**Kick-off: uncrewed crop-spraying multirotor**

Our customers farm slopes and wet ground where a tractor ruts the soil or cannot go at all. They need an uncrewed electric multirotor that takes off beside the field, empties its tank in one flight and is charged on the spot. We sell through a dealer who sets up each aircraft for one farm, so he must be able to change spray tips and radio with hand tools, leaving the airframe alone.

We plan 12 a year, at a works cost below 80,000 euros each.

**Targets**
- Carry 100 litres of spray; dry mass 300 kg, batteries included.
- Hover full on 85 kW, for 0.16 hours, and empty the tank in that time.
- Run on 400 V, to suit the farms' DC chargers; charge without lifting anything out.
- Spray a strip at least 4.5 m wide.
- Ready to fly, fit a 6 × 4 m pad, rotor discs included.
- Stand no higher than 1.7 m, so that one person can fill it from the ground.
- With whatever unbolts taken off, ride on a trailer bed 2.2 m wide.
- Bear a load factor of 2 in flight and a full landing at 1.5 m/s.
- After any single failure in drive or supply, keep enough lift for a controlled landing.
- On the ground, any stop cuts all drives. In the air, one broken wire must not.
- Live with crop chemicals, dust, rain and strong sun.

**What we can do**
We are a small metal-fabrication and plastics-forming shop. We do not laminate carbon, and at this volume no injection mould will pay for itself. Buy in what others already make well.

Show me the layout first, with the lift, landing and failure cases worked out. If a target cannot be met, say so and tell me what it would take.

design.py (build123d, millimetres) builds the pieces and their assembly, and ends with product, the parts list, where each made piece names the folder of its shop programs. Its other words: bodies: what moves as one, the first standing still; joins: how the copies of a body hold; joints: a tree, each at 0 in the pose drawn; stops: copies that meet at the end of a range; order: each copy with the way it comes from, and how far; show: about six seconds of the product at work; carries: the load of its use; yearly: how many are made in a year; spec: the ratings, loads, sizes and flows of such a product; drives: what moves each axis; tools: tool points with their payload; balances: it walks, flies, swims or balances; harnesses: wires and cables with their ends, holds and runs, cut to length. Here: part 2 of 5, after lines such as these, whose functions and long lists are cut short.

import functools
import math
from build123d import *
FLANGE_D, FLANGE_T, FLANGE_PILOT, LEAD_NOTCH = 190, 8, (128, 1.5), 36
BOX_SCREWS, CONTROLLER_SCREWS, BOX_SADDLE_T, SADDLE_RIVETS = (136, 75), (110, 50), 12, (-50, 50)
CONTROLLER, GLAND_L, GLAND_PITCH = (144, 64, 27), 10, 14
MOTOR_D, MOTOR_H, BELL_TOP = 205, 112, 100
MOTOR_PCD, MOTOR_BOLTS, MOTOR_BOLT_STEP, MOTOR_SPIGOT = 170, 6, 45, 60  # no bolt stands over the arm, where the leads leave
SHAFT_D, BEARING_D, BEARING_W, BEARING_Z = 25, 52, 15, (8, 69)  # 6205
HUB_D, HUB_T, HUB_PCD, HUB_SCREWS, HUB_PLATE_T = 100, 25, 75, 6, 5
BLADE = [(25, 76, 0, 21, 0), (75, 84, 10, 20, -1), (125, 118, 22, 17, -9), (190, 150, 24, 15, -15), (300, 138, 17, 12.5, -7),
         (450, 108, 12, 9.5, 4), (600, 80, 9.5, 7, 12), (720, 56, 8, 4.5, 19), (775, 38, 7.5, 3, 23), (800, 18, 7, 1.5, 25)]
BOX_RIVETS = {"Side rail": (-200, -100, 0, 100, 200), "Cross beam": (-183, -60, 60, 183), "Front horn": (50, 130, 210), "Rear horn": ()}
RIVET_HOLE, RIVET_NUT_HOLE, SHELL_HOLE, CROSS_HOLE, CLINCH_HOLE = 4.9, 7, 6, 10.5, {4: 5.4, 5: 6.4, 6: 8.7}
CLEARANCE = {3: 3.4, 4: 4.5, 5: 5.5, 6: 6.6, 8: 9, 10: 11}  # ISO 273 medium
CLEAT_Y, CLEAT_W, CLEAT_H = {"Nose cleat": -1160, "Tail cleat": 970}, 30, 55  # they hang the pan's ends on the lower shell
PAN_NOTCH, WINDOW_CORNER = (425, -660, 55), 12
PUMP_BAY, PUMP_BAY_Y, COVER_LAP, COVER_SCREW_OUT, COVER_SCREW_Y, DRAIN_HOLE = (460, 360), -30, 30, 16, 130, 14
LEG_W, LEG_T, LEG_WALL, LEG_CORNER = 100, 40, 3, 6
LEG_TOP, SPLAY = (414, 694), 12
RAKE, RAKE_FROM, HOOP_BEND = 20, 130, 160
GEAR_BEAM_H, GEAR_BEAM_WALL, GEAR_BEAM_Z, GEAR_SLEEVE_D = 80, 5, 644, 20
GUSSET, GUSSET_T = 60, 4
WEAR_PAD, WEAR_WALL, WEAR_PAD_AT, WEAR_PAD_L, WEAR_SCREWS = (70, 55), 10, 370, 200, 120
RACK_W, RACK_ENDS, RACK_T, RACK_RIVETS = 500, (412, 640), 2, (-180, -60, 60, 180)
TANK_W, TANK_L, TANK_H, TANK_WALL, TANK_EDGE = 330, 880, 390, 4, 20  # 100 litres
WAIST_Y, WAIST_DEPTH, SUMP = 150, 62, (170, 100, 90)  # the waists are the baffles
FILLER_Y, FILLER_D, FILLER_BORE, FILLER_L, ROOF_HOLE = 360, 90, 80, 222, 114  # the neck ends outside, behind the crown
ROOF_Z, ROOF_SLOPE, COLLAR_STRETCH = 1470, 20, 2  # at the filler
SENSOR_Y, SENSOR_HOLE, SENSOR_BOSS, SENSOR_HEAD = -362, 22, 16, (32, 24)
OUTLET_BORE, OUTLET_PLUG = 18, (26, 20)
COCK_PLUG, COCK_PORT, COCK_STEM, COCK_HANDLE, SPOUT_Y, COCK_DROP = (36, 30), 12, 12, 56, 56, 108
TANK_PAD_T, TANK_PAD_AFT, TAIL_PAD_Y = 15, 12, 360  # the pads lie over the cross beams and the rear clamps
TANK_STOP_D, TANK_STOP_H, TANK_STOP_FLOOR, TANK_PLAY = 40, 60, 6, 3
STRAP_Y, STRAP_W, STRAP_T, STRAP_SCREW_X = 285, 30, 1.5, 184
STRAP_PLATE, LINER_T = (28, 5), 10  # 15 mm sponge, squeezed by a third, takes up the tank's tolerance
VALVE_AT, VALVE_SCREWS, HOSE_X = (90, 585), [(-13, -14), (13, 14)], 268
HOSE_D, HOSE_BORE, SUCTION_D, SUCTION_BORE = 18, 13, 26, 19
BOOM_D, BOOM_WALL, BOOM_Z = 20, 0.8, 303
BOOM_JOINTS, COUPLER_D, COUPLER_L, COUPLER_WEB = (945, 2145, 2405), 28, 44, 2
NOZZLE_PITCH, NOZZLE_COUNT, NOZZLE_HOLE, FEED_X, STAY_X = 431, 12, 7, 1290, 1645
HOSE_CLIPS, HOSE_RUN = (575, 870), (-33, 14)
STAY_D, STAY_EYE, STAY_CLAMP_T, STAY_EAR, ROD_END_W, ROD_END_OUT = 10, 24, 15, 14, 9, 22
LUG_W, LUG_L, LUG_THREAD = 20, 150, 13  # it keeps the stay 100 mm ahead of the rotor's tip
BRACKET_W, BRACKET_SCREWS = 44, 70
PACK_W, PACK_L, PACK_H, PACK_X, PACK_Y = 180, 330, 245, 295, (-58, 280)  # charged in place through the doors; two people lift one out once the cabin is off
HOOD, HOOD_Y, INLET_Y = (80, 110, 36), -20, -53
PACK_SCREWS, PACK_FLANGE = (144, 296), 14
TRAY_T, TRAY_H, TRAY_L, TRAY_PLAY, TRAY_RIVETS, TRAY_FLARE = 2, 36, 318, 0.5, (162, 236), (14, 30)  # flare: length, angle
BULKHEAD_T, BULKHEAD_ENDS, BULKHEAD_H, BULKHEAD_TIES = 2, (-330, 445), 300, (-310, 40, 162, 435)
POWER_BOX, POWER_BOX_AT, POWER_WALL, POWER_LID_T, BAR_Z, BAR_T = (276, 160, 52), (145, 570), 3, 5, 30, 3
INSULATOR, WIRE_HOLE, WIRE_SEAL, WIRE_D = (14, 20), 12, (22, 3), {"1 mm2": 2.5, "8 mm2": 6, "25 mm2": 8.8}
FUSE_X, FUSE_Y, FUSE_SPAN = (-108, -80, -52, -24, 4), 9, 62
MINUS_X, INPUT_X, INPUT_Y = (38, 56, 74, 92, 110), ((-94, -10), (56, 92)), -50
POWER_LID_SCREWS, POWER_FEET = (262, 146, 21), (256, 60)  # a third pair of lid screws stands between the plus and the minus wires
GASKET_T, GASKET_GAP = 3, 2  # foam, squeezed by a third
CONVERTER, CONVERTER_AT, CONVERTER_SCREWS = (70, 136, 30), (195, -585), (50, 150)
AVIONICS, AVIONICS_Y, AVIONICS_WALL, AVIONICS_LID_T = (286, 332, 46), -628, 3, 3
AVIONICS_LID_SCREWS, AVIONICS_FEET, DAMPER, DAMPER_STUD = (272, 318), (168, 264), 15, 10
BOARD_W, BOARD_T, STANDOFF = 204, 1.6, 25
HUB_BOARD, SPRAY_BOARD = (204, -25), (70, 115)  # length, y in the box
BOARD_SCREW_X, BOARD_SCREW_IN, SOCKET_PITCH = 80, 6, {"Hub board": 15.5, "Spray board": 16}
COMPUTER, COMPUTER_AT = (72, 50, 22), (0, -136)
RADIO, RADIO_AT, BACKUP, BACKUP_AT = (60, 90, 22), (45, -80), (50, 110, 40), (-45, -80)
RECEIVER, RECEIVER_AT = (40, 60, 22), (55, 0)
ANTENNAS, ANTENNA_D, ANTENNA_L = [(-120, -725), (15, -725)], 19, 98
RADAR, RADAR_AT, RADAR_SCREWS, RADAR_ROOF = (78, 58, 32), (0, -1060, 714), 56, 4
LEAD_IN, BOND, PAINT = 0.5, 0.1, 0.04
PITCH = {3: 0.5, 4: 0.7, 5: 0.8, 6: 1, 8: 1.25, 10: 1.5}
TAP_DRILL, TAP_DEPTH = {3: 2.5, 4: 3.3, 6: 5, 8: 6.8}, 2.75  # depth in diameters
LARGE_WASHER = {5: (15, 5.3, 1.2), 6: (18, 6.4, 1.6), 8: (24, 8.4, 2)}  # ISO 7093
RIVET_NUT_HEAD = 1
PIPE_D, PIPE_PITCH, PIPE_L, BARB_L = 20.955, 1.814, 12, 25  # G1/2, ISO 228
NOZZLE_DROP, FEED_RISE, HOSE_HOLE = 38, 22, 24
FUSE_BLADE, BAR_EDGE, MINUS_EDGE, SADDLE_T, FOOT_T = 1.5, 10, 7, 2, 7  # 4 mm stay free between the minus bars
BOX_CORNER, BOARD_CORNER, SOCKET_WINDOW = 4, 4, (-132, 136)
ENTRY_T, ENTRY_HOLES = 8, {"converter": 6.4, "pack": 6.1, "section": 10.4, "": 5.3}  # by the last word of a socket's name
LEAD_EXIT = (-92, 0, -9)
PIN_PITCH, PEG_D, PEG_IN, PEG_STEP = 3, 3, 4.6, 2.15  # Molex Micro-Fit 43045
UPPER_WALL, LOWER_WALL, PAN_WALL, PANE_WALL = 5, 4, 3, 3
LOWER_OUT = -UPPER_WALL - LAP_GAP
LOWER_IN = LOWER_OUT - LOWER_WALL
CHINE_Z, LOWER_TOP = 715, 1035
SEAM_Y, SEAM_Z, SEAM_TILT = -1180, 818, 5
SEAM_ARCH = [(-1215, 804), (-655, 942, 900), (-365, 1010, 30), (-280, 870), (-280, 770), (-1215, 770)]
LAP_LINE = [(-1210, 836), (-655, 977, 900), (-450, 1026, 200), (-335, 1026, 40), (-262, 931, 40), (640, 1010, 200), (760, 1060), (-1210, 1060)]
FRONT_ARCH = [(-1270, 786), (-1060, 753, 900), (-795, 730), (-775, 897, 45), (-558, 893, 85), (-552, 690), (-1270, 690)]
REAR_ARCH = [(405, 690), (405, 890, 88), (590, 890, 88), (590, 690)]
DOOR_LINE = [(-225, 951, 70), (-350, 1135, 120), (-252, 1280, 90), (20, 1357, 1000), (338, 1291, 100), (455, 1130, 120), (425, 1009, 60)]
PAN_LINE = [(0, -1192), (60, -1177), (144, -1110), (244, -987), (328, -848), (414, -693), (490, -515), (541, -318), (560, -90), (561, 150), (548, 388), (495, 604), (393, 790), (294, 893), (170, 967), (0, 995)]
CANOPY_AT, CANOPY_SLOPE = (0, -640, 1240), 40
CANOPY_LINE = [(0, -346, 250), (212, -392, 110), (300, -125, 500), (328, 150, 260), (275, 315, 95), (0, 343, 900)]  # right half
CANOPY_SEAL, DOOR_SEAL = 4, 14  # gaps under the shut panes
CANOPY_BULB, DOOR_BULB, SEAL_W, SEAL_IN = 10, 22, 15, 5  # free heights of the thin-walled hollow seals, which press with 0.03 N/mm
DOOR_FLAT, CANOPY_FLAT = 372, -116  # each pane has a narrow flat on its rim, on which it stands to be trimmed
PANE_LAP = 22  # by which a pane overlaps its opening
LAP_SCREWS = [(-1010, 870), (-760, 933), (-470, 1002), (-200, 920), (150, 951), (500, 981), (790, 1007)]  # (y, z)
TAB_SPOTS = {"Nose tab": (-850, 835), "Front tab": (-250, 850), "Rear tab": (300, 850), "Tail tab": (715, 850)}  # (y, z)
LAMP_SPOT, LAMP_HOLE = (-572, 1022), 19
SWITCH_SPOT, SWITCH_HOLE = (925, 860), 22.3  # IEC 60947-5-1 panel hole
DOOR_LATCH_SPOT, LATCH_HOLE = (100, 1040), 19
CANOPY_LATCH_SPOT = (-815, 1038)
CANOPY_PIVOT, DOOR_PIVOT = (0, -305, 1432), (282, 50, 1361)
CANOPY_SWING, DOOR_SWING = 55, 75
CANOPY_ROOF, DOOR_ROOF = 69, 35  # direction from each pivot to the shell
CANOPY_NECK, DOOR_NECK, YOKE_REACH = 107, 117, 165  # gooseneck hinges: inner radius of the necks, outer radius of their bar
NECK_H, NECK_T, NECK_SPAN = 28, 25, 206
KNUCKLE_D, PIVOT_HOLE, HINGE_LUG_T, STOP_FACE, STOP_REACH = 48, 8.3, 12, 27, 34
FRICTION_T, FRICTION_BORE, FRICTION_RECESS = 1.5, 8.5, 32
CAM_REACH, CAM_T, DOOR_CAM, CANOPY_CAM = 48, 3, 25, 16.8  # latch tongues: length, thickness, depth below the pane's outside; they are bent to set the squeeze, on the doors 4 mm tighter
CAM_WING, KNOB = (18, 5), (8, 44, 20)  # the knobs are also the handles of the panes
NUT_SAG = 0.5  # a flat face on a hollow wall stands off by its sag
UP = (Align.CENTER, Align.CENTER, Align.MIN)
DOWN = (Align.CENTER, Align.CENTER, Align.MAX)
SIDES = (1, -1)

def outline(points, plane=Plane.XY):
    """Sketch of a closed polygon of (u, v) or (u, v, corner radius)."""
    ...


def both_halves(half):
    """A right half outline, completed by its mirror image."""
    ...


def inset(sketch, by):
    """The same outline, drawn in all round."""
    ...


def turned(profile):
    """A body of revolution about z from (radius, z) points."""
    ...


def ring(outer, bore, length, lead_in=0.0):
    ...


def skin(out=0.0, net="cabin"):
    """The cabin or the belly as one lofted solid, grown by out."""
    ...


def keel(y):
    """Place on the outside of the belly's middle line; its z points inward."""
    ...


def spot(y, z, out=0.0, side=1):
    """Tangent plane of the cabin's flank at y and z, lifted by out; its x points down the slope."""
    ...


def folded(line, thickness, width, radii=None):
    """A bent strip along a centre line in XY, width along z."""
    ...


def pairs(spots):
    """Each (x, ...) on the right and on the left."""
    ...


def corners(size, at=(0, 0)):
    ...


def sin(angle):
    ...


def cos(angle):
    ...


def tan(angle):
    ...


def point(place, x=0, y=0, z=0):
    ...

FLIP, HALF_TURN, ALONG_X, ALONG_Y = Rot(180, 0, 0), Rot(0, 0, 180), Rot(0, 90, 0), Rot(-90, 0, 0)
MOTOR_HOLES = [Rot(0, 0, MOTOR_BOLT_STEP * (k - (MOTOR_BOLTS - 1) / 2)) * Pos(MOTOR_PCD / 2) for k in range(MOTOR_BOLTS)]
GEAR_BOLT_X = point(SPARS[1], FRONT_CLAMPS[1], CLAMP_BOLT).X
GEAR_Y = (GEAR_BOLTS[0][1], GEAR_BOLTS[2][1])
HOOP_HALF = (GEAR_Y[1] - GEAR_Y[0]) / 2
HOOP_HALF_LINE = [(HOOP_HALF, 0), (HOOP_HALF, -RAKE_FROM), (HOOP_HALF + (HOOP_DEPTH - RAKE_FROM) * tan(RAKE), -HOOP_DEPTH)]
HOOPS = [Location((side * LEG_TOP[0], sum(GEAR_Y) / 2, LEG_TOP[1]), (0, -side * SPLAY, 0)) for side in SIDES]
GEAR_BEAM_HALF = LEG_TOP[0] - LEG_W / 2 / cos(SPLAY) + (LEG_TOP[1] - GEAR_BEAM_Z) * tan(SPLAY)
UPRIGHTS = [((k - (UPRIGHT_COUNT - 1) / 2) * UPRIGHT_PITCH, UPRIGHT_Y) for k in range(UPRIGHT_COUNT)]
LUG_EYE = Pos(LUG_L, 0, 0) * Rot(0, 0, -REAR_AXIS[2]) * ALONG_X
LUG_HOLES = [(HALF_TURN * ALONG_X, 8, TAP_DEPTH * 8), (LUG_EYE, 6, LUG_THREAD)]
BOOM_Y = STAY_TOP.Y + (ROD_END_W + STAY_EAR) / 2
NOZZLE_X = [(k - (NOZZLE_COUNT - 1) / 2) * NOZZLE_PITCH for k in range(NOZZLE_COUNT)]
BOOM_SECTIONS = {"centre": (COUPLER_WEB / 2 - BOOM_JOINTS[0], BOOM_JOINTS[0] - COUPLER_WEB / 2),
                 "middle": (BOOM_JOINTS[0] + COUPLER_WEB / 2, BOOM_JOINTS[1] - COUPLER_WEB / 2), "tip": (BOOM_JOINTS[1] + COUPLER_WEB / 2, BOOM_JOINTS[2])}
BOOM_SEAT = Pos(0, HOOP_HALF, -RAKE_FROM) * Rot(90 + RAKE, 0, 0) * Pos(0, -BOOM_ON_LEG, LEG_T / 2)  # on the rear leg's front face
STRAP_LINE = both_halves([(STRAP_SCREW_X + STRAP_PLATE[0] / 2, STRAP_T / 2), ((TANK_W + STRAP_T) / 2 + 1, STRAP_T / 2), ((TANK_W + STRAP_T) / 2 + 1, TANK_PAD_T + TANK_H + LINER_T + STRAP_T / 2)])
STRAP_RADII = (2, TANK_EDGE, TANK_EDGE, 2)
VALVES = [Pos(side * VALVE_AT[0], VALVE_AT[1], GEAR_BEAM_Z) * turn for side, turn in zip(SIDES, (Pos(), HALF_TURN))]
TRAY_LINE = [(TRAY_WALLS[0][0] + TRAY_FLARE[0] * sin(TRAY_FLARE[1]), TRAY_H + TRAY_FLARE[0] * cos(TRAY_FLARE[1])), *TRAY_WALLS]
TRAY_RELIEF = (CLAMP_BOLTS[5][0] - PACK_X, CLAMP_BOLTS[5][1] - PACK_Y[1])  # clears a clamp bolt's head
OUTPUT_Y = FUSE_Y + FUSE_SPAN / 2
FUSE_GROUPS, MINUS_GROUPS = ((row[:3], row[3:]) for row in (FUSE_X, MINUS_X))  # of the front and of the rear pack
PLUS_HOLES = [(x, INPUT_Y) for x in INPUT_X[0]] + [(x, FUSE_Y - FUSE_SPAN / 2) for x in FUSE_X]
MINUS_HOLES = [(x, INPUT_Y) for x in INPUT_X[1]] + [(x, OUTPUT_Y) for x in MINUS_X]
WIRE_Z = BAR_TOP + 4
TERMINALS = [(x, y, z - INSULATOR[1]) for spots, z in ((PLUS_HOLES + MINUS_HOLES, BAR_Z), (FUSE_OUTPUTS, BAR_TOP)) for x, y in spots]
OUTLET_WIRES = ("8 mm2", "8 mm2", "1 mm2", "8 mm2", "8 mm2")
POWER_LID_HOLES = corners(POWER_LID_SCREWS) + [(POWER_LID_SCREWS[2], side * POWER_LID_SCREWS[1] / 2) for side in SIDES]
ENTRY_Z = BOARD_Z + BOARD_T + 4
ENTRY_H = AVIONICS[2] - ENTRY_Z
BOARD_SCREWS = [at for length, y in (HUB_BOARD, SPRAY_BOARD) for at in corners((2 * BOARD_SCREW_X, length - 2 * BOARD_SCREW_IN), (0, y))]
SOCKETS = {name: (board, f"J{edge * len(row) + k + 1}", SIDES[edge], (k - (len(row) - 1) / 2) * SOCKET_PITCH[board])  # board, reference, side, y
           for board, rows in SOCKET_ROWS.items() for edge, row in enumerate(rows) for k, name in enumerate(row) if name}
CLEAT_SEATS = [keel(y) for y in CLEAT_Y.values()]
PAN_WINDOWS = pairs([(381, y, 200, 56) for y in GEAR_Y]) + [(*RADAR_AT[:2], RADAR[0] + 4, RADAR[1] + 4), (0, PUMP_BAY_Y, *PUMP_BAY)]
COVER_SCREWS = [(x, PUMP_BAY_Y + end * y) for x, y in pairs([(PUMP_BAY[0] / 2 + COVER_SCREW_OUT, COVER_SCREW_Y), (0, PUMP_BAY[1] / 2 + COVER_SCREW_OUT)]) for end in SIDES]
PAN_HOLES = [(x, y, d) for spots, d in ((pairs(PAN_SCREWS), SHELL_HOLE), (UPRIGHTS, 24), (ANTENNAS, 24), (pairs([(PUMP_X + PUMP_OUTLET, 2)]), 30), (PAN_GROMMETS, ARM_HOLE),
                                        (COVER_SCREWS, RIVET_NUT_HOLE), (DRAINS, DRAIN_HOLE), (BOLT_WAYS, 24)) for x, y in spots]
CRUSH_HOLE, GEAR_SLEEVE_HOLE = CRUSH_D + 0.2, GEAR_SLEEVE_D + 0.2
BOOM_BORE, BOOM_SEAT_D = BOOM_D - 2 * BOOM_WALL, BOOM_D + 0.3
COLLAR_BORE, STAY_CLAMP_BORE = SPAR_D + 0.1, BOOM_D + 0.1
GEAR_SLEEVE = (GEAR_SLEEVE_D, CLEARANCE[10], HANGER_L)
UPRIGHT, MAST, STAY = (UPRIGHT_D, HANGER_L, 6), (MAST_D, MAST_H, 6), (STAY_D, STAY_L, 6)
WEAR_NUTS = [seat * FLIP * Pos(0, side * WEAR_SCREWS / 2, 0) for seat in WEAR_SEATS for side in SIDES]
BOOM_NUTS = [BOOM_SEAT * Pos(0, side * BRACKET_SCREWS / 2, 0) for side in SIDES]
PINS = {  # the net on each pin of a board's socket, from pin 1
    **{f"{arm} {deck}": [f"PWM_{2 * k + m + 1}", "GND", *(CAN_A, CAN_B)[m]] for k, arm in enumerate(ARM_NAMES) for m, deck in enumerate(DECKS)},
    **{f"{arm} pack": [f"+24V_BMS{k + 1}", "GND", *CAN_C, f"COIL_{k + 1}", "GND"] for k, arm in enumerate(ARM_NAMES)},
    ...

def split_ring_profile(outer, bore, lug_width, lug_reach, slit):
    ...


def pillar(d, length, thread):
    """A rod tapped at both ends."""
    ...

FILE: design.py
def make_skid():
    """Front leg, runner and rear leg in one bent box tube."""
    with BuildPart() as skid:
        with BuildLine(Plane.YZ) as path:
            FilletPolyline(*both_halves(HOOP_HALF_LINE), radius=HOOP_BEND)
        with BuildSketch(), Locations((0, HOOP_HALF)):
            RectangleRounded(LEG_W, LEG_T, LEG_CORNER)
            RectangleRounded(LEG_W - 2 * LEG_WALL, LEG_T - 2 * LEG_WALL, LEG_CORNER - LEG_WALL, mode=Mode.SUBTRACT)
        sweep(path=path.line)
        with Locations(*WEAR_NUTS, *BOOM_NUTS):
            Hole(RIVET_NUT_HOLE / 2, 2 * LEG_WALL)
    return skid.part


def make_leg_cap():
    with BuildPart() as cap:
        with BuildSketch():
            RectangleRounded(LEG_W - LEG_WALL, LEG_T - LEG_WALL, LEG_CORNER - 1)
            Circle(4 / 2, mode=Mode.SUBTRACT)  # vent
        extrude(amount=2)
    return cap.part


def make_gear_beam():
    lean = GEAR_BEAM_H / 2 * tan(SPLAY)
    with BuildPart() as beam:
        extrude(outline(both_halves([(GEAR_BEAM_HALF + lean, -GEAR_BEAM_H / 2), (GEAR_BEAM_HALF - lean, GEAR_BEAM_H / 2)]), Plane.XZ), LEG_T / 2, both=True)
        Box(3 * GEAR_BEAM_HALF, LEG_T - 2 * GEAR_BEAM_WALL, GEAR_BEAM_H - 2 * GEAR_BEAM_WALL, mode=Mode.SUBTRACT)
        with Locations(*pairs([(GEAR_BOLT_X, 0)])):
            Hole(GEAR_SLEEVE_HOLE / 2)
    return beam.part


def make_rack_beam():
    """The rear gear beam, which also carries the rack and passes the hoses."""
    with BuildPart() as beam:
        add(make_gear_beam())
        with Locations(*[Pos(side * HOSE_X, 0, 0) * ALONG_Y for side in SIDES]):
            Hole(HOSE_HOLE / 2)
        with Locations(*[(x, 0) for x in RACK_RIVETS]):
            Cylinder(RIVET_HOLE / 2, GEAR_BEAM_H, align=DOWN, mode=Mode.SUBTRACT)
    return beam.part


def make_gear_sleeve():
    return ring(*GEAR_SLEEVE, LEAD_IN)


def make_gusset():
    toe, down = 5, (GUSSET * sin(SPLAY), -GUSSET * cos(SPLAY))
    with BuildPart() as gusset:
        extrude(outline([(0, 0), (-GUSSET, 0), (-GUSSET, -toe), (toe * tan(SPLAY) - toe / cos(SPLAY), -toe, 55), (down[0] - toe * cos(SPLAY), down[1] - toe * sin(SPLAY)), down]), GUSSET_T, dir=(0, 0, 1))
    return gusset.part


def make_wear_pad():
    """A length of hollow D fender under the runner, the gear's spring and damper."""
    r, height = WEAR_PAD[0] / 2, WEAR_PAD[1]
    with BuildPart() as pad:
        for wall, mode in ((0, Mode.ADD), (WEAR_WALL, Mode.SUBTRACT)):
            with BuildSketch(Plane.XZ):
                with BuildLine():
                    back = Polyline(*both_halves([(r - wall, r - height), (r - wall, -wall)]))
                    ThreePointArc(back @ 0, (0, wall - height), back @ 1)
                make_face()
            extrude(amount=WEAR_PAD_L / 2, both=True, mode=mode)
        with GridLocations(0, WEAR_SCREWS, 1, 2):
            CounterBoreHole(CLEARANCE[5] / 2, 11 / 2, RIVET_NUT_HEAD)
            with Locations((0, 0, -WEAR_WALL)):
                Cylinder(18 / 2, height, align=DOWN, mode=Mode.SUBTRACT)
    return pad.part


def make_belly_rack():
    with BuildPart() as rack:
        with BuildSketch():
            with Locations((0, sum(RACK_ENDS) / 2)):
                RectangleRounded(RACK_W, RACK_ENDS[1] - RACK_ENDS[0], 12)
            screws = [tuple(point(valve, *at))[:2] for valve in VALVES for at in VALVE_SCREWS]
            for spots, d in ((UPRIGHTS, CLEARANCE[6]), ([(x, GEAR_Y[1]) for x in RACK_RIVETS], RIVET_HOLE), (pairs([VALVE_AT]), HOSE_HOLE), (screws, CLEARANCE[4])):
                with Locations(*spots):
                    Circle(d / 2, mode=Mode.SUBTRACT)
        extrude(amount=RACK_T)
    return rack.part


def make_rack_upright():
    return pillar(*UPRIGHT)


# ---- Shells, canopy and doors
SEAM_PLANE = Plane((0, SEAM_Y, SEAM_Z), x_dir=(1, 0, 0), z_dir=Vector(0, 0, 1).rotate(Axis.X, SEAM_TILT))
ROOF_SEAT = Location((0, FILLER_Y, ROOF_Z), (-ROOF_SLOPE, 0, 0))
CANOPY_PLANE = Plane(CANOPY_AT, x_dir=(1, 0, 0), z_dir=Vector(0, 0, 1).rotate(Axis.X, CANOPY_SLOPE))
CANOPY_HINGE = Plane(CANOPY_PIVOT, x_dir=(0, -1, 0), z_dir=(-1, 0, 0))
DOOR_HINGE = Plane(DOOR_PIVOT, x_dir=(1, 0, 0), z_dir=(0, -1, 0))
ACROSS = 700  # reaches through either flank


def canopy_prism(drawn_in=0):
    line = outline(both_halves(CANOPY_LINE), CANOPY_PLANE)
    with BuildPart() as prism:
        extrude(inset(line, drawn_in) if drawn_in else line, 260, both=True)
    return prism.part


def door_prism(drawn_in=0, both=False):
    line = outline(DOOR_LINE, Plane.YZ)
    with BuildPart() as prism:
        extrude(inset(line, drawn_in) if drawn_in else line, ACROSS, dir=(1, 0, 0), both=both)
    return prism.part


def mirrored(piece, about=Plane.YZ):
    with BuildPart() as other_hand:
        mirror(piece, about)
    return other_hand.part


def make_upper_shell():
    with BuildPart() as shell:
        add(skin())
        split(bisect_by=SEAM_PLANE)
        add(skin(-UPPER_WALL), mode=Mode.SUBTRACT)
        extrude(outline(SEAM_ARCH, Plane.YZ), ACROSS, both=True, mode=Mode.SUBTRACT)
        add([canopy_prism(PANE_LAP), door_prism(PANE_LAP, both=True)], mode=Mode.SUBTRACT)
        with Locations(*[spot(*at, 0, side) for at in LAP_SCREWS for side in SIDES]):
            Cylinder(SHELL_HOLE / 2, 20, mode=Mode.SUBTRACT)
        with Locations(*[spot(*LAMP_SPOT, 0, side) for side in SIDES]):
            Cylinder(LAMP_HOLE / 2, 20, mode=Mode.SUBTRACT)
        with Locations(ROOF_SEAT):
            Cylinder(ROOF_HOLE / 2, 40, mode=Mode.SUBTRACT)
    return shell.part


def make_lower_shell():
    with BuildPart() as shell:
        with Locations((0, 0, CHINE_Z)):
            Box(1200, 2500, LOWER_TOP - CHINE_Z, align=UP)
        for line in (LAP_LINE, FRONT_ARCH, REAR_ARCH):
            extrude(outline(line, Plane.YZ), ACROSS, both=True, mode=Mode.SUBTRACT)
        add(skin(LOWER_OUT), mode=Mode.INTERSECT)
        add(skin(LOWER_IN), mode=Mode.SUBTRACT)
        for spots, hole in ((LAP_SCREWS, RIVET_NUT_HOLE), (TAB_SPOTS.values(), SHELL_HOLE), ([SWITCH_SPOT], SWITCH_HOLE)):
            with Locations(*[spot(*at, LOWER_OUT, side) for at in spots for side in SIDES]):
                Cylinder(hole / 2, 20, mode=Mode.SUBTRACT)
    return shell.part


def pan_outline():
    """Plan of the belly pan, notched for the front arm collars."""
    with BuildSketch() as plan:
        with BuildLine():
            Spline(*both_halves(PAN_LINE), periodic=True)
        make_face()
        with Locations(*[(side * PAN_NOTCH[0], PAN_NOTCH[1]) for side in SIDES]):
            Circle(PAN_NOTCH[2], mode=Mode.SUBTRACT)
    return plan.sketch


def make_belly_pan():
    with BuildPart() as pan:
        extrude(pan_outline(), 900, dir=(0, 0, 1))
        add(skin(0, "belly"), mode=Mode.INTERSECT)
        add(skin(-PAN_WALL, "belly"), mode=Mode.SUBTRACT)
        with BuildSketch():
            for x, y, width, length in PAN_WINDOWS:
                with Locations((x, y)):
                    RectangleRounded(width, length, WINDOW_CORNER)
            for x, y, d in PAN_HOLES:
                with Locations((x, y)):
                    Circle(d / 2)
        extrude(amount=900, mode=Mode.SUBTRACT)
        with Locations(*CLEAT_SEATS):
            Cylinder(SHELL_HOLE / 2, 20, mode=Mode.SUBTRACT)
    return pan.part


def pan_cleat(y):
    """A block bonded inside the lower shell, with an insert for the screw at one end of the belly pan."""
    with BuildPart() as cleat:
        with BuildSketch(keel(y)):
            SlotCenterPoint((0, math.copysign(CLEAT_H, y)), (0, 0), CLEAT_W)
        extrude(amount=CLEAT_H)
        with Locations(keel(y) * FLIP):
            Hole(6 / 2, PAN_WALL + 12)
        extrude(pan_outline(), 900, dir=(0, 0, 1), mode=Mode.INTERSECT)
        add(skin(-PAN_WALL - BOND, "belly"), mode=Mode.INTERSECT)
        add(skin(LOWER_IN - BOND), mode=Mode.INTERSECT)
    return cleat.part


def make_nose_cleat():
    return pan_cleat(CLEAT_Y["Nose cleat"])


def make_tail_cleat():
    return pan_cleat(CLEAT_Y["Tail cleat"])


def make_pump_cover():
    """It opens the way to strainers, pumps and the tank's outlet from below."""
    with BuildPart() as cover:
        with BuildSketch():
            with Locations((0, PUMP_BAY_Y)):
                RectangleRounded(PUMP_BAY[0] + 2 * COVER_LAP, PUMP_BAY[1] + 2 * COVER_LAP, WINDOW_CORNER + COVER_LAP)
            with Locations(*COVER_SCREWS):
                Circle(SHELL_HOLE / 2, mode=Mode.SUBTRACT)
            Circle(COCK_HANDLE / 2 + 4, mode=Mode.SUBTRACT)
            with Locations((0, SPOUT_Y)):
                Circle(HOSE_HOLE / 2, mode=Mode.SUBTRACT)
        extrude(amount=PAN_WALL)
    return cover.part


def make_canopy():
    """It lies in its own plane, crown up."""
    stand = CANOPY_PLANE.location.inverse()
    with BuildPart() as canopy:
        extrude(outline(both_halves(CANOPY_LINE), Plane.XY.offset(CANOPY_FLAT)), 260, dir=(0, 0, 1))
        add(stand * skin(CANOPY_SEAL + PANE_WALL), mode=Mode.INTERSECT)
        add(stand * skin(CANOPY_SEAL), mode=Mode.SUBTRACT)
        with Locations(*[stand * spot(*CANOPY_LATCH_SPOT, CANOPY_SEAL, side).location for side in SIDES]):
            Cylinder(LATCH_HOLE / 2, 20, mode=Mode.SUBTRACT)
    return canopy.part


@functools.cache
def make_right_door():
    with BuildPart() as door:
        add(door_prism())
        split(bisect_by=Plane.YZ.offset(DOOR_FLAT))
        add(skin(DOOR_SEAL + PANE_WALL), mode=Mode.INTERSECT)
        add(skin(DOOR_SEAL), mode=Mode.SUBTRACT)
        with Locations(spot(*DOOR_LATCH_SPOT, DOOR_SEAL)):
            Cylinder(LATCH_HOLE / 2, 20, mode=Mode.SUBTRACT)
    return door.part


def make_left_door():
    return mirrored(make_right_door())


def seal(prism, height):
    """Hollow bulb seal round an opening; drawn solid, and as the latched pane squeezes it."""
    with BuildPart() as strip:
        add(prism(SEAL_IN))
        add(prism(SEAL_IN + SEAL_W), mode=Mode.SUBTRACT)
        add(skin(height), mode=Mode.INTERSECT)
        add(skin(), mode=Mode.SUBTRACT)
    return strip.part


def make_canopy_seal():
    return seal(canopy_prism, CANOPY_SEAL + 1)


@functools.cache
def make_right_door_seal():
    return seal(door_prism, DOOR_SEAL)


def make_left_door_seal():
    return mirrored(make_right_door_seal())


def sector(inner, outer, start, end):
    with BuildSketch() as sketch:
        with BuildLine():
            arcs = [CenterArc((0, 0), radius, start, end - start) for radius in (inner, outer)]
            for t in (0, 1):
                Line(arcs[0] @ t, arcs[1] @ t)
        make_face()
    return sketch.sketch


def hinge_yoke(hinge, pane_in, neck, arm_angle, foot_angle, heel_angle):
    """Two goosenecks on a bar that is bonded inside a pane; their heels stop it on the bracket."""
    with BuildPart() as yoke:
        with BuildSketch(*[hinge.offset(side * NECK_SPAN / 2) for side in SIDES]):
            add(sector(neck, neck + NECK_H, arm_angle, foot_angle + 3))
            Rectangle(neck + NECK_H - 1, NECK_H, rotation=arm_angle, align=(Align.MIN, Align.CENTER))
            Circle(KNUCKLE_D / 2)
            add(outline([(0, -6), (0, -STOP_REACH), (STOP_FACE, -STOP_REACH), (STOP_FACE, -6)]), rotation=heel_angle)
            Circle(PIVOT_HOLE / 2, mode=Mode.SUBTRACT)
        extrude(amount=NECK_T / 2, both=True)
        with Locations(*[hinge.offset(side * (NECK_SPAN + NECK_T) / 2) for side in SIDES]):
            Cylinder(FRICTION_RECESS / 2, 2, mode=Mode.SUBTRACT)
        extrude(hinge * sector(neck - 2, YOKE_REACH, foot_angle, foot_angle + 40), (NECK_SPAN + NECK_T) / 2 + 6, both=True)
        add(skin(pane_in - BOND), mode=Mode.INTERSECT)
    return yoke.part


def hinge_bracket(hinge, angle):
    """Two lugs on a bar that is bonded inside the upper shell."""
    lug = (NECK_SPAN + NECK_T + HINGE_LUG_T) / 2 + FRICTION_T
    with BuildPart() as bracket:
        with BuildSketch(*[hinge.offset(side * lug) for side in SIDES]):
            SlotCenterPoint((40 * cos(angle), 40 * sin(angle)), (0, 0), KNUCKLE_D)
            Circle(PIVOT_HOLE / 2, mode=Mode.SUBTRACT)
        extrude(amount=HINGE_LUG_T / 2, both=True)
        with BuildSketch(hinge), PolarLocations(STOP_FACE, 1, angle):
            Rectangle(70, 2 * STOP_REACH + 2, align=(Align.MIN, Align.CENTER))
        extrude(amount=lug + HINGE_LUG_T / 2 + 2, both=True)
        with BuildSketch(hinge), PolarLocations(STOP_FACE, 1, angle):
            Rectangle(14, 3 * STOP_REACH)
        extrude(amount=(NECK_SPAN - NECK_T) / 2 - 6, both=True, mode=Mode.SUBTRACT)
        add(skin(-UPPER_WALL - BOND), mode=Mode.INTERSECT)
    return bracket.part


def make_friction_washer():
    return ring(KNUCKLE_D, FRICTION_BORE, FRICTION_T)


def make_canopy_yoke():
    return hinge_yoke(CANOPY_HINGE, CANOPY_SEAL, CANOPY_NECK, -70, -21, CANOPY_ROOF - CANOPY_SWING)


def make_canopy_bracket():
    return hinge_bracket(CANOPY_HINGE, CANOPY_ROOF)


@functools.cache
def make_right_door_yoke():
    return hinge_yoke(DOOR_HINGE, DOOR_SEAL, DOOR_NECK, -128, -48, DOOR_ROOF - DOOR_SWING)


def make_left_door_yoke():
    return mirrored(make_right_door_yoke())


@functools.cache
def make_right_door_bracket():
    return hinge_bracket(DOOR_HINGE, DOOR_ROOF)


def make_left_door_bracket():
    return mirrored(make_right_door_bracket())


def make_radar_mount():
    """A hood bonded over the window in the chin."""
    with BuildPart() as mount:
        with BuildSketch(Plane(RADAR_AT)):
            RectangleRounded(RADAR[0] + 26, RADAR[1] + 26, 20)
        extrude(amount=RADAR[2] + RADAR_ROOF)
        with BuildSketch(Plane(RADAR_AT)):
            RectangleRounded(RADAR[0] + 2, RADAR[1] + 2, 10)
        extrude(amount=RADAR[2], mode=Mode.SUBTRACT)
        with Locations(RADAR_AT):
            Hole(18 / 2)
            with GridLocations(RADAR_SCREWS, 0, 2, 1):
                Hole(CLEARANCE[4] / 2)
        add(skin(-PAN_WALL - BOND, "belly"), mode=Mode.INTERSECT)
    return mount.part


# ---- Spray system
def tank_body(drawn_in=0):
    """The tank's outside, or with its wall drawn in, its room."""
    half, waist = TANK_W / 2, TANK_W / 2 - WAIST_DEPTH
    flank = [p for y in (-WAIST_Y, WAIST_Y) for p in ((half, y - 36, 28), (waist, y - 17, 14), (waist, y + 17, 14), (half, y + 36, 28))]
    plan = outline(both_halves([(half, -TANK_L / 2, 40), *flank, (half, TANK_L / 2, 40)]), Plane.XY.offset(drawn_in))
    top, bottom, depth = SUMP
    shift = drawn_in * tan(math.degrees(math.atan2(2 * depth, top - bottom)) / 2)
    with BuildPart() as body:
        extrude(inset(plan, drawn_in) if drawn_in else plan, TANK_H - 2 * drawn_in, dir=(0, 0, 1))
        fillet(body.edges().filter_by(Plane.XY), TANK_EDGE - drawn_in)
        revolve(outline([(0, 20), (top / 2 + 20, 20), (top / 2 + 20, drawn_in), (top / 2 - shift, drawn_in, 12 + drawn_in), (bottom / 2 - shift, drawn_in - depth, 14 - drawn_in), (0, drawn_in - depth)], Plane.XZ), Axis.Z)
    return body.part


def make_tank():
    with BuildPart() as tank:
        add(tank_body())
        add(tank_body(TANK_WALL), mode=Mode.SUBTRACT)
        with Locations((0, FILLER_Y, TANK_H)):
            Hole(FILLER_BORE / 2, 2 * TANK_WALL)
        with Locations((0, SENSOR_Y, TANK_H)):
            Hole(SENSOR_HOLE / 2, 2 * TANK_WALL)
        with Locations(Pos(0, 0, -SUMP[2]) * FLIP):
            Hole(OUTLET_BORE / 2, 2 * TANK_WALL)
    return tank.part


def make_tank_pad():
    with BuildPart() as pad:
        with BuildSketch():
            RectangleRounded(TANK_W - 2 * TANK_EDGE, 60, 8)
            with Locations(*[(x, -TANK_PAD_AFT) for x in BOX_RIVETS["Cross beam"][1:3]]):
                Circle(16 / 2, mode=Mode.SUBTRACT)
        extrude(amount=TANK_PAD_T)
    return pad.part

def make_tank_strap():
    with BuildPart() as strap:
        add(folded(STRAP_LINE, STRAP_T, STRAP_W, STRAP_RADII))
        with Locations(*[Pos(side * STRAP_SCREW_X, 0, 0) * ALONG_Y for side in SIDES]):
            Hole(CLEARANCE[6] / 2)
    return strap.part


def make_strap_plate():
    """Stiffens a strap's foot up to its bend."""
    with BuildPart() as plate:
        with BuildSketch():
            RectangleRounded(STRAP_PLATE[0], STRAP_W, 2)
            Circle(CLEARANCE[6] / 2, mode=Mode.SUBTRACT)
        extrude(amount=STRAP_PLATE[1])
    return plate.part


def make_tank_stop():
    """Stands in a waist of the tank, guides it in and keeps it from sliding."""
    r, well = TANK_STOP_D / 2, LARGE_WASHER[6][0] / 2 + 2
    return turned([(CLEARANCE[6] / 2, 0), (r, 0), (r, TANK_STOP_H - 15), (well + 3, TANK_STOP_H), (well, TANK_STOP_H), (well, TANK_STOP_FLOOR), (CLEARANCE[6] / 2, TANK_STOP_FLOOR)])


def boom_ports(section):
    """x of each port of a boom section, and whether it faces up (1) or down (-1)."""
    start, end = BOOM_SECTIONS[section]
    return [(x, up) for x, up in [(FEED_X, 1)] + [(x, -1) for x in NOZZLE_X] if start < x < end]


def boom_tube(section):
    """The boom is wet: the liquid runs inside it, from both feeds to every nozzle."""
    start, end = BOOM_SECTIONS[section]
    with BuildPart() as tube:
        with BuildSketch(Plane.YZ.offset(start)):
            Circle(BOOM_D / 2)
            Circle(BOOM_D / 2 - BOOM_WALL, mode=Mode.SUBTRACT)
        extrude(amount=end - start)
        with Locations(*[(x, 0, up * BOOM_D / 2) for x, up in boom_ports(section)]):
            Cylinder(NOZZLE_HOLE / 2, BOOM_D / 2, mode=Mode.SUBTRACT)
    return tube.part


def make_boom_centre():
    return boom_tube("centre")


def make_boom_middle():
    return boom_tube("middle")


def make_boom_tip():
    return boom_tube("tip")


def union_nut():
    """The ribbed nut of a compression fitting, with the tube's end at z = 0."""
    length = (COUPLER_L - COUPLER_WEB) / 2
    with BuildPart() as nut:
        with Locations((0, 0, 4)):
            add(ring(COUPLER_D, BOOM_D, length - 4, LEAD_IN))
        with PolarLocations(COUPLER_D / 2, 8):
            Box(2, 3, COUPLER_L, mode=Mode.SUBTRACT)
        add(ring(COUPLER_D - 3, BOOM_D, 5))
    return nut.part


def make_boom_coupler():
    with BuildPart() as coupler:
        with Locations(Pos(0, 0, COUPLER_WEB), FLIP):
            add(union_nut())
        add(ring(COUPLER_D, BOOM_BORE, COUPLER_WEB))
    return coupler.part


def make_boom_plug():
    """It screws off to flush the boom."""
    with BuildPart() as plug:
        add(union_nut())
        Cylinder(COUPLER_D / 2, 2 * COUPLER_WEB, align=DOWN)
    return plug.part


@functools.cache
def make_right_boom_bracket():
    """A strut from the rear leg with a slit eye that a screw draws shut on the boom."""
    seat = HOOPS[0] * BOOM_SEAT
    eye = seat.inverse() * Pos(seat.position.X, BOOM_Y, BOOM_Z) * FLIP * Plane.YZ.location
    with BuildPart() as bracket:
        with BuildSketch():
            RectangleRounded(BRACKET_W, BRACKET_SCREWS + 20, 8)
        extrude(amount=FOOT_T)
        extrude(outline(both_halves([(22, 0), (22, FOOT_T), (10, eye.position.Z - BOOM_D / 2)]), Plane.YZ), BRACKET_W / 2 - 7, both=True)
        extrude(eye * stay_clamp_profile(), BRACKET_W / 2, both=True)
        with Locations(eye):
            Cylinder(STAY_CLAMP_BORE / 2, BRACKET_W, mode=Mode.SUBTRACT)
            with Locations(Pos(0, STAY_EYE) * ALONG_X):
                Cylinder(CLEARANCE[6] / 2, STAY_EAR, mode=Mode.SUBTRACT)
        with Locations(FLIP), GridLocations(0, BRACKET_SCREWS, 1, 2):
            CounterBoreHole(CLEARANCE[5] / 2, 11 / 2, RIVET_NUT_HEAD, FOOT_T)
    return bracket.part


def make_left_boom_bracket():
    return mirrored(make_right_boom_bracket())


def make_hose_carrier():
    """Holds the feed hose along the boom."""
    hose = (HOSE_RUN[0], HOSE_RUN[1])
    with BuildPart() as carrier:
        with BuildSketch():
            SlotCenterPoint((hose[0] / 2, hose[1] / 2), hose, BOOM_D + 6)
            Circle(BOOM_SEAT_D / 2, mode=Mode.SUBTRACT)
            with Locations(hose):
                Circle((HOSE_D + 0.6) / 2, mode=Mode.SUBTRACT)
        extrude(amount=6, both=True)
    return carrier.part


def make_stay():
    return pillar(*STAY)


def stay_clamp_profile(bore=STAY_CLAMP_BORE):
    return split_ring_profile(BOOM_D + 10, bore, STAY_EAR, STAY_EYE + 9, 2)


def make_stay_clamp():
    with BuildPart() as clamp:
        extrude(stay_clamp_profile(), STAY_CLAMP_T)
        with Locations(Pos(0, STAY_EYE, STAY_CLAMP_T / 2) * ALONG_X):
            Hole(CLEARANCE[6] / 2)
    return clamp.part


def make_stay_lug():
    """An outrigger that is also the nut of a rear collar."""
    with BuildPart() as lug:
        Box(LUG_L + LUG_W, LUG_W, LUG_W, align=(Align.MIN, Align.CENTER, Align.CENTER))
        split(bisect_by=Plane(LUG_EYE), keep=Keep.BOTTOM)
        for place, d, depth in LUG_HOLES:
            with Locations(place):
                Hole(d / 2, depth)
                Hole(TAP_DRILL[d] / 2, depth + 3 * PITCH[d])
    return lug.part


# ---- Batteries and electrics
def make_battery_tray():
    """y is up; the outer wall is flared to lead the pack in."""
    with BuildPart() as tray:
        add(folded(TRAY_LINE, TRAY_T, TRAY_L))
        with Locations(*[Pos(x, 0, z) * ALONG_Y for x, z in corners(TRAY_RIVETS)]):
            Hole(RIVET_HOLE / 2)
        with Locations(*[Pos(TRAY_RELIEF[0], 0, side * TRAY_RELIEF[1]) * ALONG_Y for side in SIDES]):
            Hole(20 / 2)
        with Locations(*[Pos(x, 0, z) * ALONG_Y for x, z in corners(PACK_SCREWS)]):
            Hole(CLEARANCE[6] / 2)
    return tray.part


def make_bulkhead():
    """Splash wall between tank and packs; the battery cables are tied along its top."""
    with BuildPart() as wall:
        with BuildSketch():
            with Locations((sum(BULKHEAD_ENDS) / 2, BULKHEAD_H / 2)):
                RectangleRounded(BULKHEAD_ENDS[1] - BULKHEAD_ENDS[0], BULKHEAD_H, 10)
            with Locations(*[(y, BULKHEAD_H - drop) for y in BULKHEAD_TIES for drop in (10, 30)]):
                Circle(6 / 2, mode=Mode.SUBTRACT)
        extrude(amount=BULKHEAD_T)
    return wall.part


def power_room():
    """Plan of the box's inside, which leaves a boss for each lid screw."""
    with BuildSketch() as room:
        RectangleRounded(POWER_BOX[0] - 2 * POWER_WALL, POWER_BOX[1] - 2 * POWER_WALL, 4)
        with Locations(*POWER_LID_HOLES):
            Circle(6.5, mode=Mode.SUBTRACT)
    return room.sketch


def make_power_box():
    """It only encloses: every live part stands on an insulator."""
    width, length, height = POWER_BOX
    with BuildPart() as box:
        with BuildSketch():
            RectangleRounded(width, length, 7)
        extrude(amount=height)
        extrude(Pos(0, 0, POWER_WALL) * power_room(), height, mode=Mode.SUBTRACT)
        for x, y, top in TERMINALS:
            with Locations((x, y, top)):
                Cylinder(16 / 2, top - 1, align=DOWN)
                Hole(7 / 2, 8.5)
        with Locations(*[(x, y, height) for x, y in POWER_LID_HOLES]):
            Hole(5 / 2, 10)
        with Locations(*corners(POWER_FEET)):
            Hole(CLEARANCE[4] / 2)
        for row, side in ((FUSE_X + MINUS_X, 1), (INPUT_X[0] + INPUT_X[1], -1)):
            with Locations(*[Pos(x, side * length / 2, WIRE_Z) * ALONG_Y for x in row]):
                Cylinder(WIRE_HOLE / 2, 2 * POWER_WALL, mode=Mode.SUBTRACT)
    return box.part


def wire_seal(wires):
    """A rubber membrane, bonded over a row of holes, that hugs each wire of (x, size)."""
    (height, thickness), first, last = WIRE_SEAL, wires[0][0], wires[-1][0]
    with BuildPart() as membrane:
        with BuildSketch():
            SlotCenterPoint(((first + last) / 2, 0), (last, 0), height)
            for x, size in wires:
                with Locations((x, 0)):
                    Circle(WIRE_D[size] / 2, mode=Mode.SUBTRACT)
        extrude(amount=thickness)
    return membrane.part


def make_inlet_seal():
    return wire_seal([(x, "25 mm2") for x in INPUT_X[0] + INPUT_X[1]])


def make_outlet_seal():
    return wire_seal(list(zip(FUSE_X + MINUS_X, 2 * OUTLET_WIRES)))


def lid(size, screws, thickness, opening=None):
    with BuildPart() as plate:
        with BuildSketch():
            RectangleRounded(size[0], size[1], 7)
            with Locations(*screws):
                Circle(CLEARANCE[4] / 2, mode=Mode.SUBTRACT)
            if opening:
                add(opening, mode=Mode.SUBTRACT)
        extrude(amount=thickness)
    return plate.part


def make_power_lid():
    return lid(POWER_BOX, POWER_LID_HOLES, POWER_LID_T)


def make_power_gasket():
    return lid(POWER_BOX, POWER_LID_HOLES, GASKET_T, power_room())


def bus_bar(line, holes):
    with BuildPart() as bar:
        extrude(outline([(x, y, 4) for x, y in line]), BAR_T, dir=(0, 0, 1))
        with Locations(*holes):
            Hole(CLEARANCE[6] / 2)
    return bar.part


def plus_bar(pack):
    """Each pack has a bar of its own."""
    fuses, y = FUSE_GROUPS[pack], FUSE_Y - FUSE_SPAN / 2
    left, right = fuses[0] - BAR_EDGE, fuses[-1] + BAR_EDGE
    return bus_bar([(left, y + BAR_EDGE), (left, INPUT_Y - BAR_EDGE), (right, INPUT_Y - BAR_EDGE), (right, y + BAR_EDGE)], [PLUS_HOLES[pack], *[(x, y) for x in fuses]])


def make_plus_bar():
    return plus_bar(0)


def make_short_plus_bar():
    return plus_bar(1)


def minus_bar(pack):
    """Separate too, so that a loose one stops only its own pack's rotors."""
    outlets = MINUS_GROUPS[pack]
    left, right = outlets[0] - MINUS_EDGE, outlets[-1] + MINUS_EDGE
    return bus_bar([(left, OUTPUT_Y + BAR_EDGE), (left, INPUT_Y - BAR_EDGE), (right, INPUT_Y - BAR_EDGE), (right, OUTPUT_Y + BAR_EDGE)], [MINUS_HOLES[pack], *[(x, OUTPUT_Y) for x in outlets]])


def make_minus_bar():
    return minus_bar(0)


def make_narrow_minus_bar():
    return minus_bar(1)


def avionics_room():
    """Plan of the pocket, which leaves a post for a lid screw in each corner."""
    x, y, post = AVIONICS[0] / 2 - AVIONICS_WALL, AVIONICS[1] / 2 - AVIONICS_WALL, 16
    return outline(both_halves([(x - post, -y, 9), (x, post - y, 9), (x, y - post, 9), (x - post, y, 9)]))


def make_avionics_box():
    width, length, height = AVIONICS
    with BuildPart() as box:
        with BuildSketch():
            RectangleRounded(width, length, 7)
        extrude(amount=height)
        extrude(Pos(0, 0, AVIONICS_WALL) * avionics_room(), height, dir=(0, 0, 1), mode=Mode.SUBTRACT)
        with Locations((0, sum(SOCKET_WINDOW) / 2, ENTRY_Z - ENTRY_H)):
            Box(width, SOCKET_WINDOW[1] - SOCKET_WINDOW[0], height, align=UP, mode=Mode.SUBTRACT)
        with Locations(*[(x, y, height) for x, y in corners(AVIONICS_LID_SCREWS)]):
            Hole(4 / 2, TAP_DEPTH * 4)
            Hole(TAP_DRILL[4] / 2, TAP_DEPTH * 4 + 3 * PITCH[4])
        with Locations(*corners(AVIONICS_FEET)):
            Hole(CLEARANCE[4] / 2)
        with Locations(*BOARD_SCREWS):
            Hole(3 / 2)
    return box.part


def board(name, length):
    with BuildPart() as laminate:
        with BuildSketch():
            RectangleRounded(BOARD_W, length, BOARD_CORNER)
            with Locations(*corners((2 * BOARD_SCREW_X, length - 2 * BOARD_SCREW_IN))):
                Circle(3.2 / 2, mode=Mode.SUBTRACT)
            for socket, (owner, _, side, y) in SOCKETS.items():
                columns = len(PINS[socket]) // 2
                pegs = [end * ((columns - 1) * PIN_PITCH / 2 - PEG_STEP) for end in SIDES] if columns > 3 else [0]
                if owner == name:
                    with Locations(*[(side * (BOARD_W / 2 - PEG_IN), y + peg) for peg in pegs]):
                        Circle(PEG_D / 2, mode=Mode.SUBTRACT)
        extrude(amount=BOARD_T)
    return laminate.part


def make_hub_board():
    return board("Hub board", HUB_BOARD[0])


def make_spray_board():
    return board("Spray board", SPRAY_BOARD[0])


def make_antenna_mast():
    return pillar(*MAST)


def make_avionics_lid():
    return lid(AVIONICS, corners(AVIONICS_LID_SCREWS), AVIONICS_LID_T)


def make_avionics_gasket():
    return lid(AVIONICS, corners(AVIONICS_LID_SCREWS), GASKET_T, avionics_room())


def entry_seal(edge):
    """One of two foam halves that fill a window and close round the cables; the plugs stay inside."""
    with BuildPart() as half:
        with BuildSketch():
            with Locations((SOCKET_WINDOW[0], 0)):
                Rectangle(SOCKET_WINDOW[1] - SOCKET_WINDOW[0], ENTRY_H, align=Align.MIN)
            for name, (owner, _, side, y) in SOCKETS.items():
                if side == edge and not name.endswith("link"):
                    with Locations((y + (HUB_BOARD if owner == "Hub board" else SPRAY_BOARD)[1], 0)):
                        Circle(next(d for word, d in ENTRY_HOLES.items() if name.endswith(word)) / 2, mode=Mode.SUBTRACT)
        extrude(amount=ENTRY_T)
    return half.part


def make_right_entry_seal():
    return entry_seal(1)


def make_left_entry_seal():
    return entry_seal(-1)


# ---- The bought motor, drawn with its inside
# Its bearings have no balls and its windings are solid blocks
def make_motor_base():
    seat, land = BEARING_D / 2, BEARING_D / 2 - 3
    with BuildPart() as base:
        revolve(outline([(seat, -3), (MOTOR_SPIGOT / 2 - 0.05, -3), (MOTOR_SPIGOT / 2 - 0.05, 0), (MOTOR_D / 2, 0, 6), (MOTOR_D / 2, 16), (74, 16), (74, 6), (40, 6), (40, 28), (36, 28), (36, 84), (seat, 84),
                         (seat, BEARING_Z[1]), (land, BEARING_Z[1]), (land, BEARING_Z[0] + BEARING_W), (seat, BEARING_Z[0] + BEARING_W)], Plane.XZ), Axis.Z)
        with Locations(*MOTOR_HOLES):
            Hole(8 / 2)
        with Locations((0, 0, 11)), PolarLocations(88, 360 // MOTOR_BOLT_STEP):
            Box(36, 30, 5, align=UP, mode=Mode.SUBTRACT)  # air inlets
        with Locations((LEAD_EXIT[0] + 6, 0, 0)):
            Box(12, LEAD_NOTCH - 6, -2 * LEAD_EXIT[2], align=DOWN)  # lead gland
    return base.part


def make_motor_stator():
    with BuildPart() as stator:
        with BuildSketch(Plane.XY.offset(28)):
            Circle(68)
            with PolarLocations(77, 36):
                Rectangle(22, 6.5)
            with PolarLocations(87.5, 36):
                Rectangle(2.5, 13)
            with PolarLocations(50, 8):
                Circle(10, mode=Mode.SUBTRACT)
            Circle(36, mode=Mode.SUBTRACT)
        extrude(amount=48)
    return stator.part


def make_motor_winding():
    with BuildPart() as winding:
        with Locations((0, 0, 52)), PolarLocations(77.5, 36):
            Box(16, 11.5, 60)
            Box(16, 6.7, 48, mode=Mode.SUBTRACT)
        with Locations((0, 0, 19)):
            add(ring(162, 150, 3.5))  # ring of connections
    return winding.part


def make_motor_bell():
    rim = MOTOR_D / 2
    with BuildPart() as bell:
        revolve(outline([(96, 17.5), (rim, 17.5), (rim, 86), (rim - 1.5, 86), (rim - 1.5, 89), (rim, 89), (rim, BELL_TOP, 5), (HUB_D / 2, BELL_TOP), (HUB_D / 2, MOTOR_H), (16, MOTOR_H), (16, 90), (48, 90), (48, 94), (96, 94)], Plane.XZ), Axis.Z)
        with BuildSketch(Plane.XY.offset(BELL_TOP)), PolarLocations(72, 6, 30):
            SlotOverall(52, 26, rotation=90)
        extrude(amount=-7, mode=Mode.SUBTRACT)
        with Locations((0, 0, MOTOR_H)), PolarLocations(HUB_PCD / 2, HUB_SCREWS):
            Hole(8 / 2, 19)
    return bell.part


def make_motor_magnets():
    with BuildPart() as magnets:
        with Locations((0, 0, 26)):
            add(ring(192, 179, 52))
        with Locations((0, 0, 28)), PolarLocations(92, 40):
            Box(12, 2, 50, align=UP, mode=Mode.SUBTRACT)
    return magnets.part


def make_motor_shaft():
    r, shoulder = SHAFT_D / 2, BEARING_Z[1] + BEARING_W
    return turned([(7, -1), (r, -1), (r, shoulder), (16, shoulder), (16, MOTOR_H), (r - 0.05, MOTOR_H), (r - 0.05, MOTOR_H + 14), (r - 1, MOTOR_H + 15), (7, MOTOR_H + 15)])


def make_motor_lock_nut():
    with BuildPart() as nut:
        add(turned([(SHAFT_D / 2, 0), (19, 0), (19, 5), (16, 7), (SHAFT_D / 2, 7)]))
        with PolarLocations(19, 4):
            Box(4, 5, 20, mode=Mode.SUBTRACT)
    return nut.part


def make_bearing_inner_ring():
    return ring(38.4, SHAFT_D, BEARING_W)


def make_bearing_outer_ring():
    return ring(BEARING_D, 38.5, BEARING_W)


def blade_section(radius, chord, twist, thickness, height):
    """A cambered aerofoil across the blade, its nose toward +y."""
    stations = (1, 0.8, 0.55, 0.3, 0.12, 0.03)
    half = [5 * thickness * (0.2969 * math.sqrt(t) - 0.126 * t - 0.3516 * t**2 + 0.2843 * t**3 - 0.096 * t**4) for t in stations]
    upper, lower = ([(chord * (0.5 - t), thickness * (t * (1 - t) - 0.2) + side * h) for t, h in zip(stations, half)] for side in SIDES)
    points = [point(Pos(radius, 0, height) * Rot(twist, 0, 0), 0, y, z) for y, z in [*upper, (chord / 2, -0.2 * thickness), *lower[::-1]]]
    return Face(Wire([Edge.make_spline(points), Edge.make_line(points[-1], points[0])]))


@functools.cache
def make_anticlockwise_rotor():
    with BuildPart() as blade:
        loft([blade_section(*row) for row in BLADE])
    with BuildPart() as rotor:
        Cylinder(HUB_D / 2, HUB_T, rotation=(0, 0, 90))
        with PolarLocations(0, 2):
            add(blade.part)
        Hole(SHAFT_D / 2)
        with PolarLocations(HUB_PCD / 2, HUB_SCREWS):
            Hole(8.4 / 2)
    return rotor.part


def make_clockwise_rotor():
    return mirrored(make_anticlockwise_rotor(), Plane.XZ)


# ---- Other bought units
def case(size, corner=4, tapped=(), thread=4, depth=8):
    """A unit's plain housing, with tapped holes in its top."""
    with BuildPart() as unit:
        with BuildSketch():
            RectangleRounded(size[0], size[1], corner)
        extrude(amount=size[2])
        for x, y in tapped:
            with Locations((x, y, size[2])):
                Hole(thread / 2, depth)
    return unit.part


def make_motor_controller():
    """Its terminals lie behind glands: supply and earth at -x, beside the signal socket, phases and earth at +x."""
    with BuildPart() as controller:
        add(case(CONTROLLER, 3, corners(CONTROLLER_SCREWS)))
        for turn, count in ((Pos(), 4), (HALF_TURN, 3)):
            with Locations(*[turn * Pos(CONTROLLER[0] / 2, GLAND_PITCH * (k - 1.5), CONTROLLER[2] / 2) * ALONG_X for k in range(count)]):
                add(hexagon(12, GLAND_L))
    return controller.part


def make_flight_computer():
    return case(COMPUTER)


def make_radio():
    return case(RADIO)


def make_stop_receiver():
    return case(RECEIVER)


def make_backup_battery():
    return case(BACKUP, 8)


def make_radar():
    return case(RADAR, 10, pairs([(RADAR_SCREWS / 2, 0)]))


def make_converter():
    with BuildPart() as converter:
        add(case(CONVERTER))
        Box(CONVERTER[0], CONVERTER_SCREWS[1] + 12, POWER_WALL, align=UP)
        with Locations((0, 0, CONVERTER[2])), GridLocations(7, 0, 9, 1):
            Box(4, CONVERTER[1], 5, align=DOWN, mode=Mode.SUBTRACT)
        with Locations(*corners(CONVERTER_SCREWS)):
            Hole(CLEARANCE[4] / 2)
    return converter.part


def make_battery_pack():
    """It is bolted down in its four corners, has a bar handle in each end, and on its hood the sockets, the service plug and a capped charge inlet."""
    foot = 11
    with BuildPart() as pack:
        with Locations((0, 0, foot)):
            add(case((PACK_W, PACK_L, PACK_H - foot), 10))
        chamfer(pack.edges().group_by(Axis.Z)[-1], 6)
        with GridLocations(0, PACK_SCREWS[1], 1, 2):
            Box(PACK_W - 10, 20, foot, align=UP)
        with Locations((0, 0, PACK_FLANGE)), GridLocations(PACK_W, PACK_L, 2, 2):
            Box(PACK_W - PACK_SCREWS[0] + 20, PACK_L - PACK_SCREWS[1] + 20, PACK_H, align=UP, mode=Mode.SUBTRACT)
        with Locations(*corners(PACK_SCREWS)):
            Hole(CLEARANCE[6] / 2)
        with Locations((0, HOOD_Y, PACK_H)):
            add(case(HOOD, 8))
        with Locations((0, 0, PACK_H)), GridLocations(0, PACK_L, 1, 2):
            Box(100, 84, 90, mode=Mode.SUBTRACT)
        with Locations((0, 0, PACK_H - 12)), GridLocations(0, PACK_L - 24, 1, 2):
            Cylinder(8, 100, rotation=(0, 90, 0))
        with Locations((0, INLET_Y, PACK_H + HOOD[2])):
            add(turned([(0, 0), (19, 0), (19, 3), (16, 3), (16, 16, 3), (0, 16)]))
    return pack.part


def make_service_plug():
    with BuildPart() as plug:
        add(case((44, 64, 12)))
        Box(14, 56, 32, align=UP)
        with Locations((0, 0, 19)):
            Box(14, 42, 14, mode=Mode.SUBTRACT)
    return plug.part


def make_terminal_insulator():
    with BuildPart() as insulator:
        add(hexagon(*INSULATOR))
        Cylinder(6 / 2, 7, align=DOWN)
        with Locations((0, 0, INSULATOR[1])):
            Hole(6 / 2, 11)
    return insulator.part


def make_fuse():
    with BuildPart() as fuse:
        Box(16, FUSE_SPAN + 16, FUSE_BLADE, align=UP)
        with Locations(Pos(0, 0, FUSE_BLADE / 2) * ALONG_Y):
            Cylinder(10, 38)
        with GridLocations(0, FUSE_SPAN, 1, 2):
            Hole(CLEARANCE[6] / 2)
    return fuse.part


def make_satellite_antenna():
    return turned([(0, -10), (3, -10), (3, 0), (30, 0), (30, 16), (22, 24), (0, 24)])


def make_stub_antenna():
    return turned([(0, 14), (6, 14), (6, 0), (ANTENNA_D / 2, 0), (ANTENNA_D / 2, -ANTENNA_L, 5), (0, -ANTENNA_L)])


def make_position_lamp():
    with BuildPart() as lamp:
        with BuildSketch(Plane.XY.offset(1.5)):
            SlotOverall(62, 28, rotation=90)
        extrude(amount=12)
        fillet(lamp.edges().group_by(Axis.Z)[-1], 9)
        add(turned([(0, 2), (12, 2), (12, 0), (LAMP_HOLE / 2 + 0.2, 0), (LAMP_HOLE / 2 + 0.2, -UPPER_WALL - NUT_SAG),
                    (LAMP_HOLE / 2 + 1.2, -UPPER_WALL - NUT_SAG), (LAMP_HOLE / 2 - 1, -14), (0, -14)]))
    return lamp.part


def make_stop_button():
    return turned([(0, -45), (10, -45), (10, -14), (11, -14), (11, 0), (14.75, 0), (14.75, 11), (10, 11), (10, 20), (20, 20), (20, 39, 9), (0, 39)])


def make_key_switch():
    with BuildPart() as switch:
        add(turned([(0, -45), (10, -45), (10, -14), (11, -14), (11, 0), (15, 0), (15, 9, 2), (9.5, 9), (9.5, 13), (0, 13)]))
        with Locations((0, 0, 13)):
            Box(9, 2, 8, align=DOWN, mode=Mode.SUBTRACT)
    return switch.part


def make_latch_housing():
    return turned([(5.05, -20), (LATCH_HOLE / 2 - 0.5, -20), (LATCH_HOLE / 2 - 0.5, 0), (14, 0), (12, 4), (8.1, 4), (8.1, 0), (5.05, 0)])


def make_latch_spindle():
    with BuildPart() as cam:
        add(turned([(0, -DOOR_CAM), (8, -DOOR_CAM), (8, -20.05), (5, -20.05), (5, 0.05), (8, 0.05), (8, 4), (0, 4)]))
        extrude(outline(both_halves([(7, 4), (7, 5), (KNOB[1] / 2, 12, 4), (KNOB[1] / 2, 4 + KNOB[2], 5)]), Plane.YZ), KNOB[0] / 2, both=True)
        with Locations((0, 0, -DOOR_CAM)):
            Box(8, 8, CAM_T, align=DOWN)
    return cam.part


def latch_tongue(depth):
    """It sits on the spindle's square and is cranked to the depth at which it bears; its wings draw the pane onto the seal."""
    wings = both_halves([(CAM_WING[0], -CAM_WING[1] - depth), (3, -depth)])
    line = [(-10, -DOOR_CAM), (14, -DOOR_CAM), (28, -depth), (CAM_REACH + 10, -depth)]
    with BuildPart() as tongue:
        extrude(outline(line + [(x, z - CAM_T) for x, z in line[::-1]], Plane.XZ), 10, both=True)
        with BuildSketch():
            SlotCenterPoint(((CAM_REACH - 18) / 2, 0), (0, 0), 18)
            Rectangle(8, 8, mode=Mode.SUBTRACT)
        extrude(amount=-2 * DOOR_CAM, mode=Mode.INTERSECT)
        extrude(outline(wings + [(y, z - CAM_T) for y, z in wings[::-1]], Plane.YZ.offset(CAM_REACH - 3)), 11, both=True)
    return tongue.part


def make_latch_tongue():
    return latch_tongue(DOOR_CAM)


def make_cranked_tongue():
    return latch_tongue(CANOPY_CAM)


def barb(bore, length=BARB_L):
    """A hose tail along z; its barbs are left off."""
    return turned([(0, 0), (bore / 2, 0), (bore / 2, length - 3), (bore / 2 - 1, length), (0, length)])
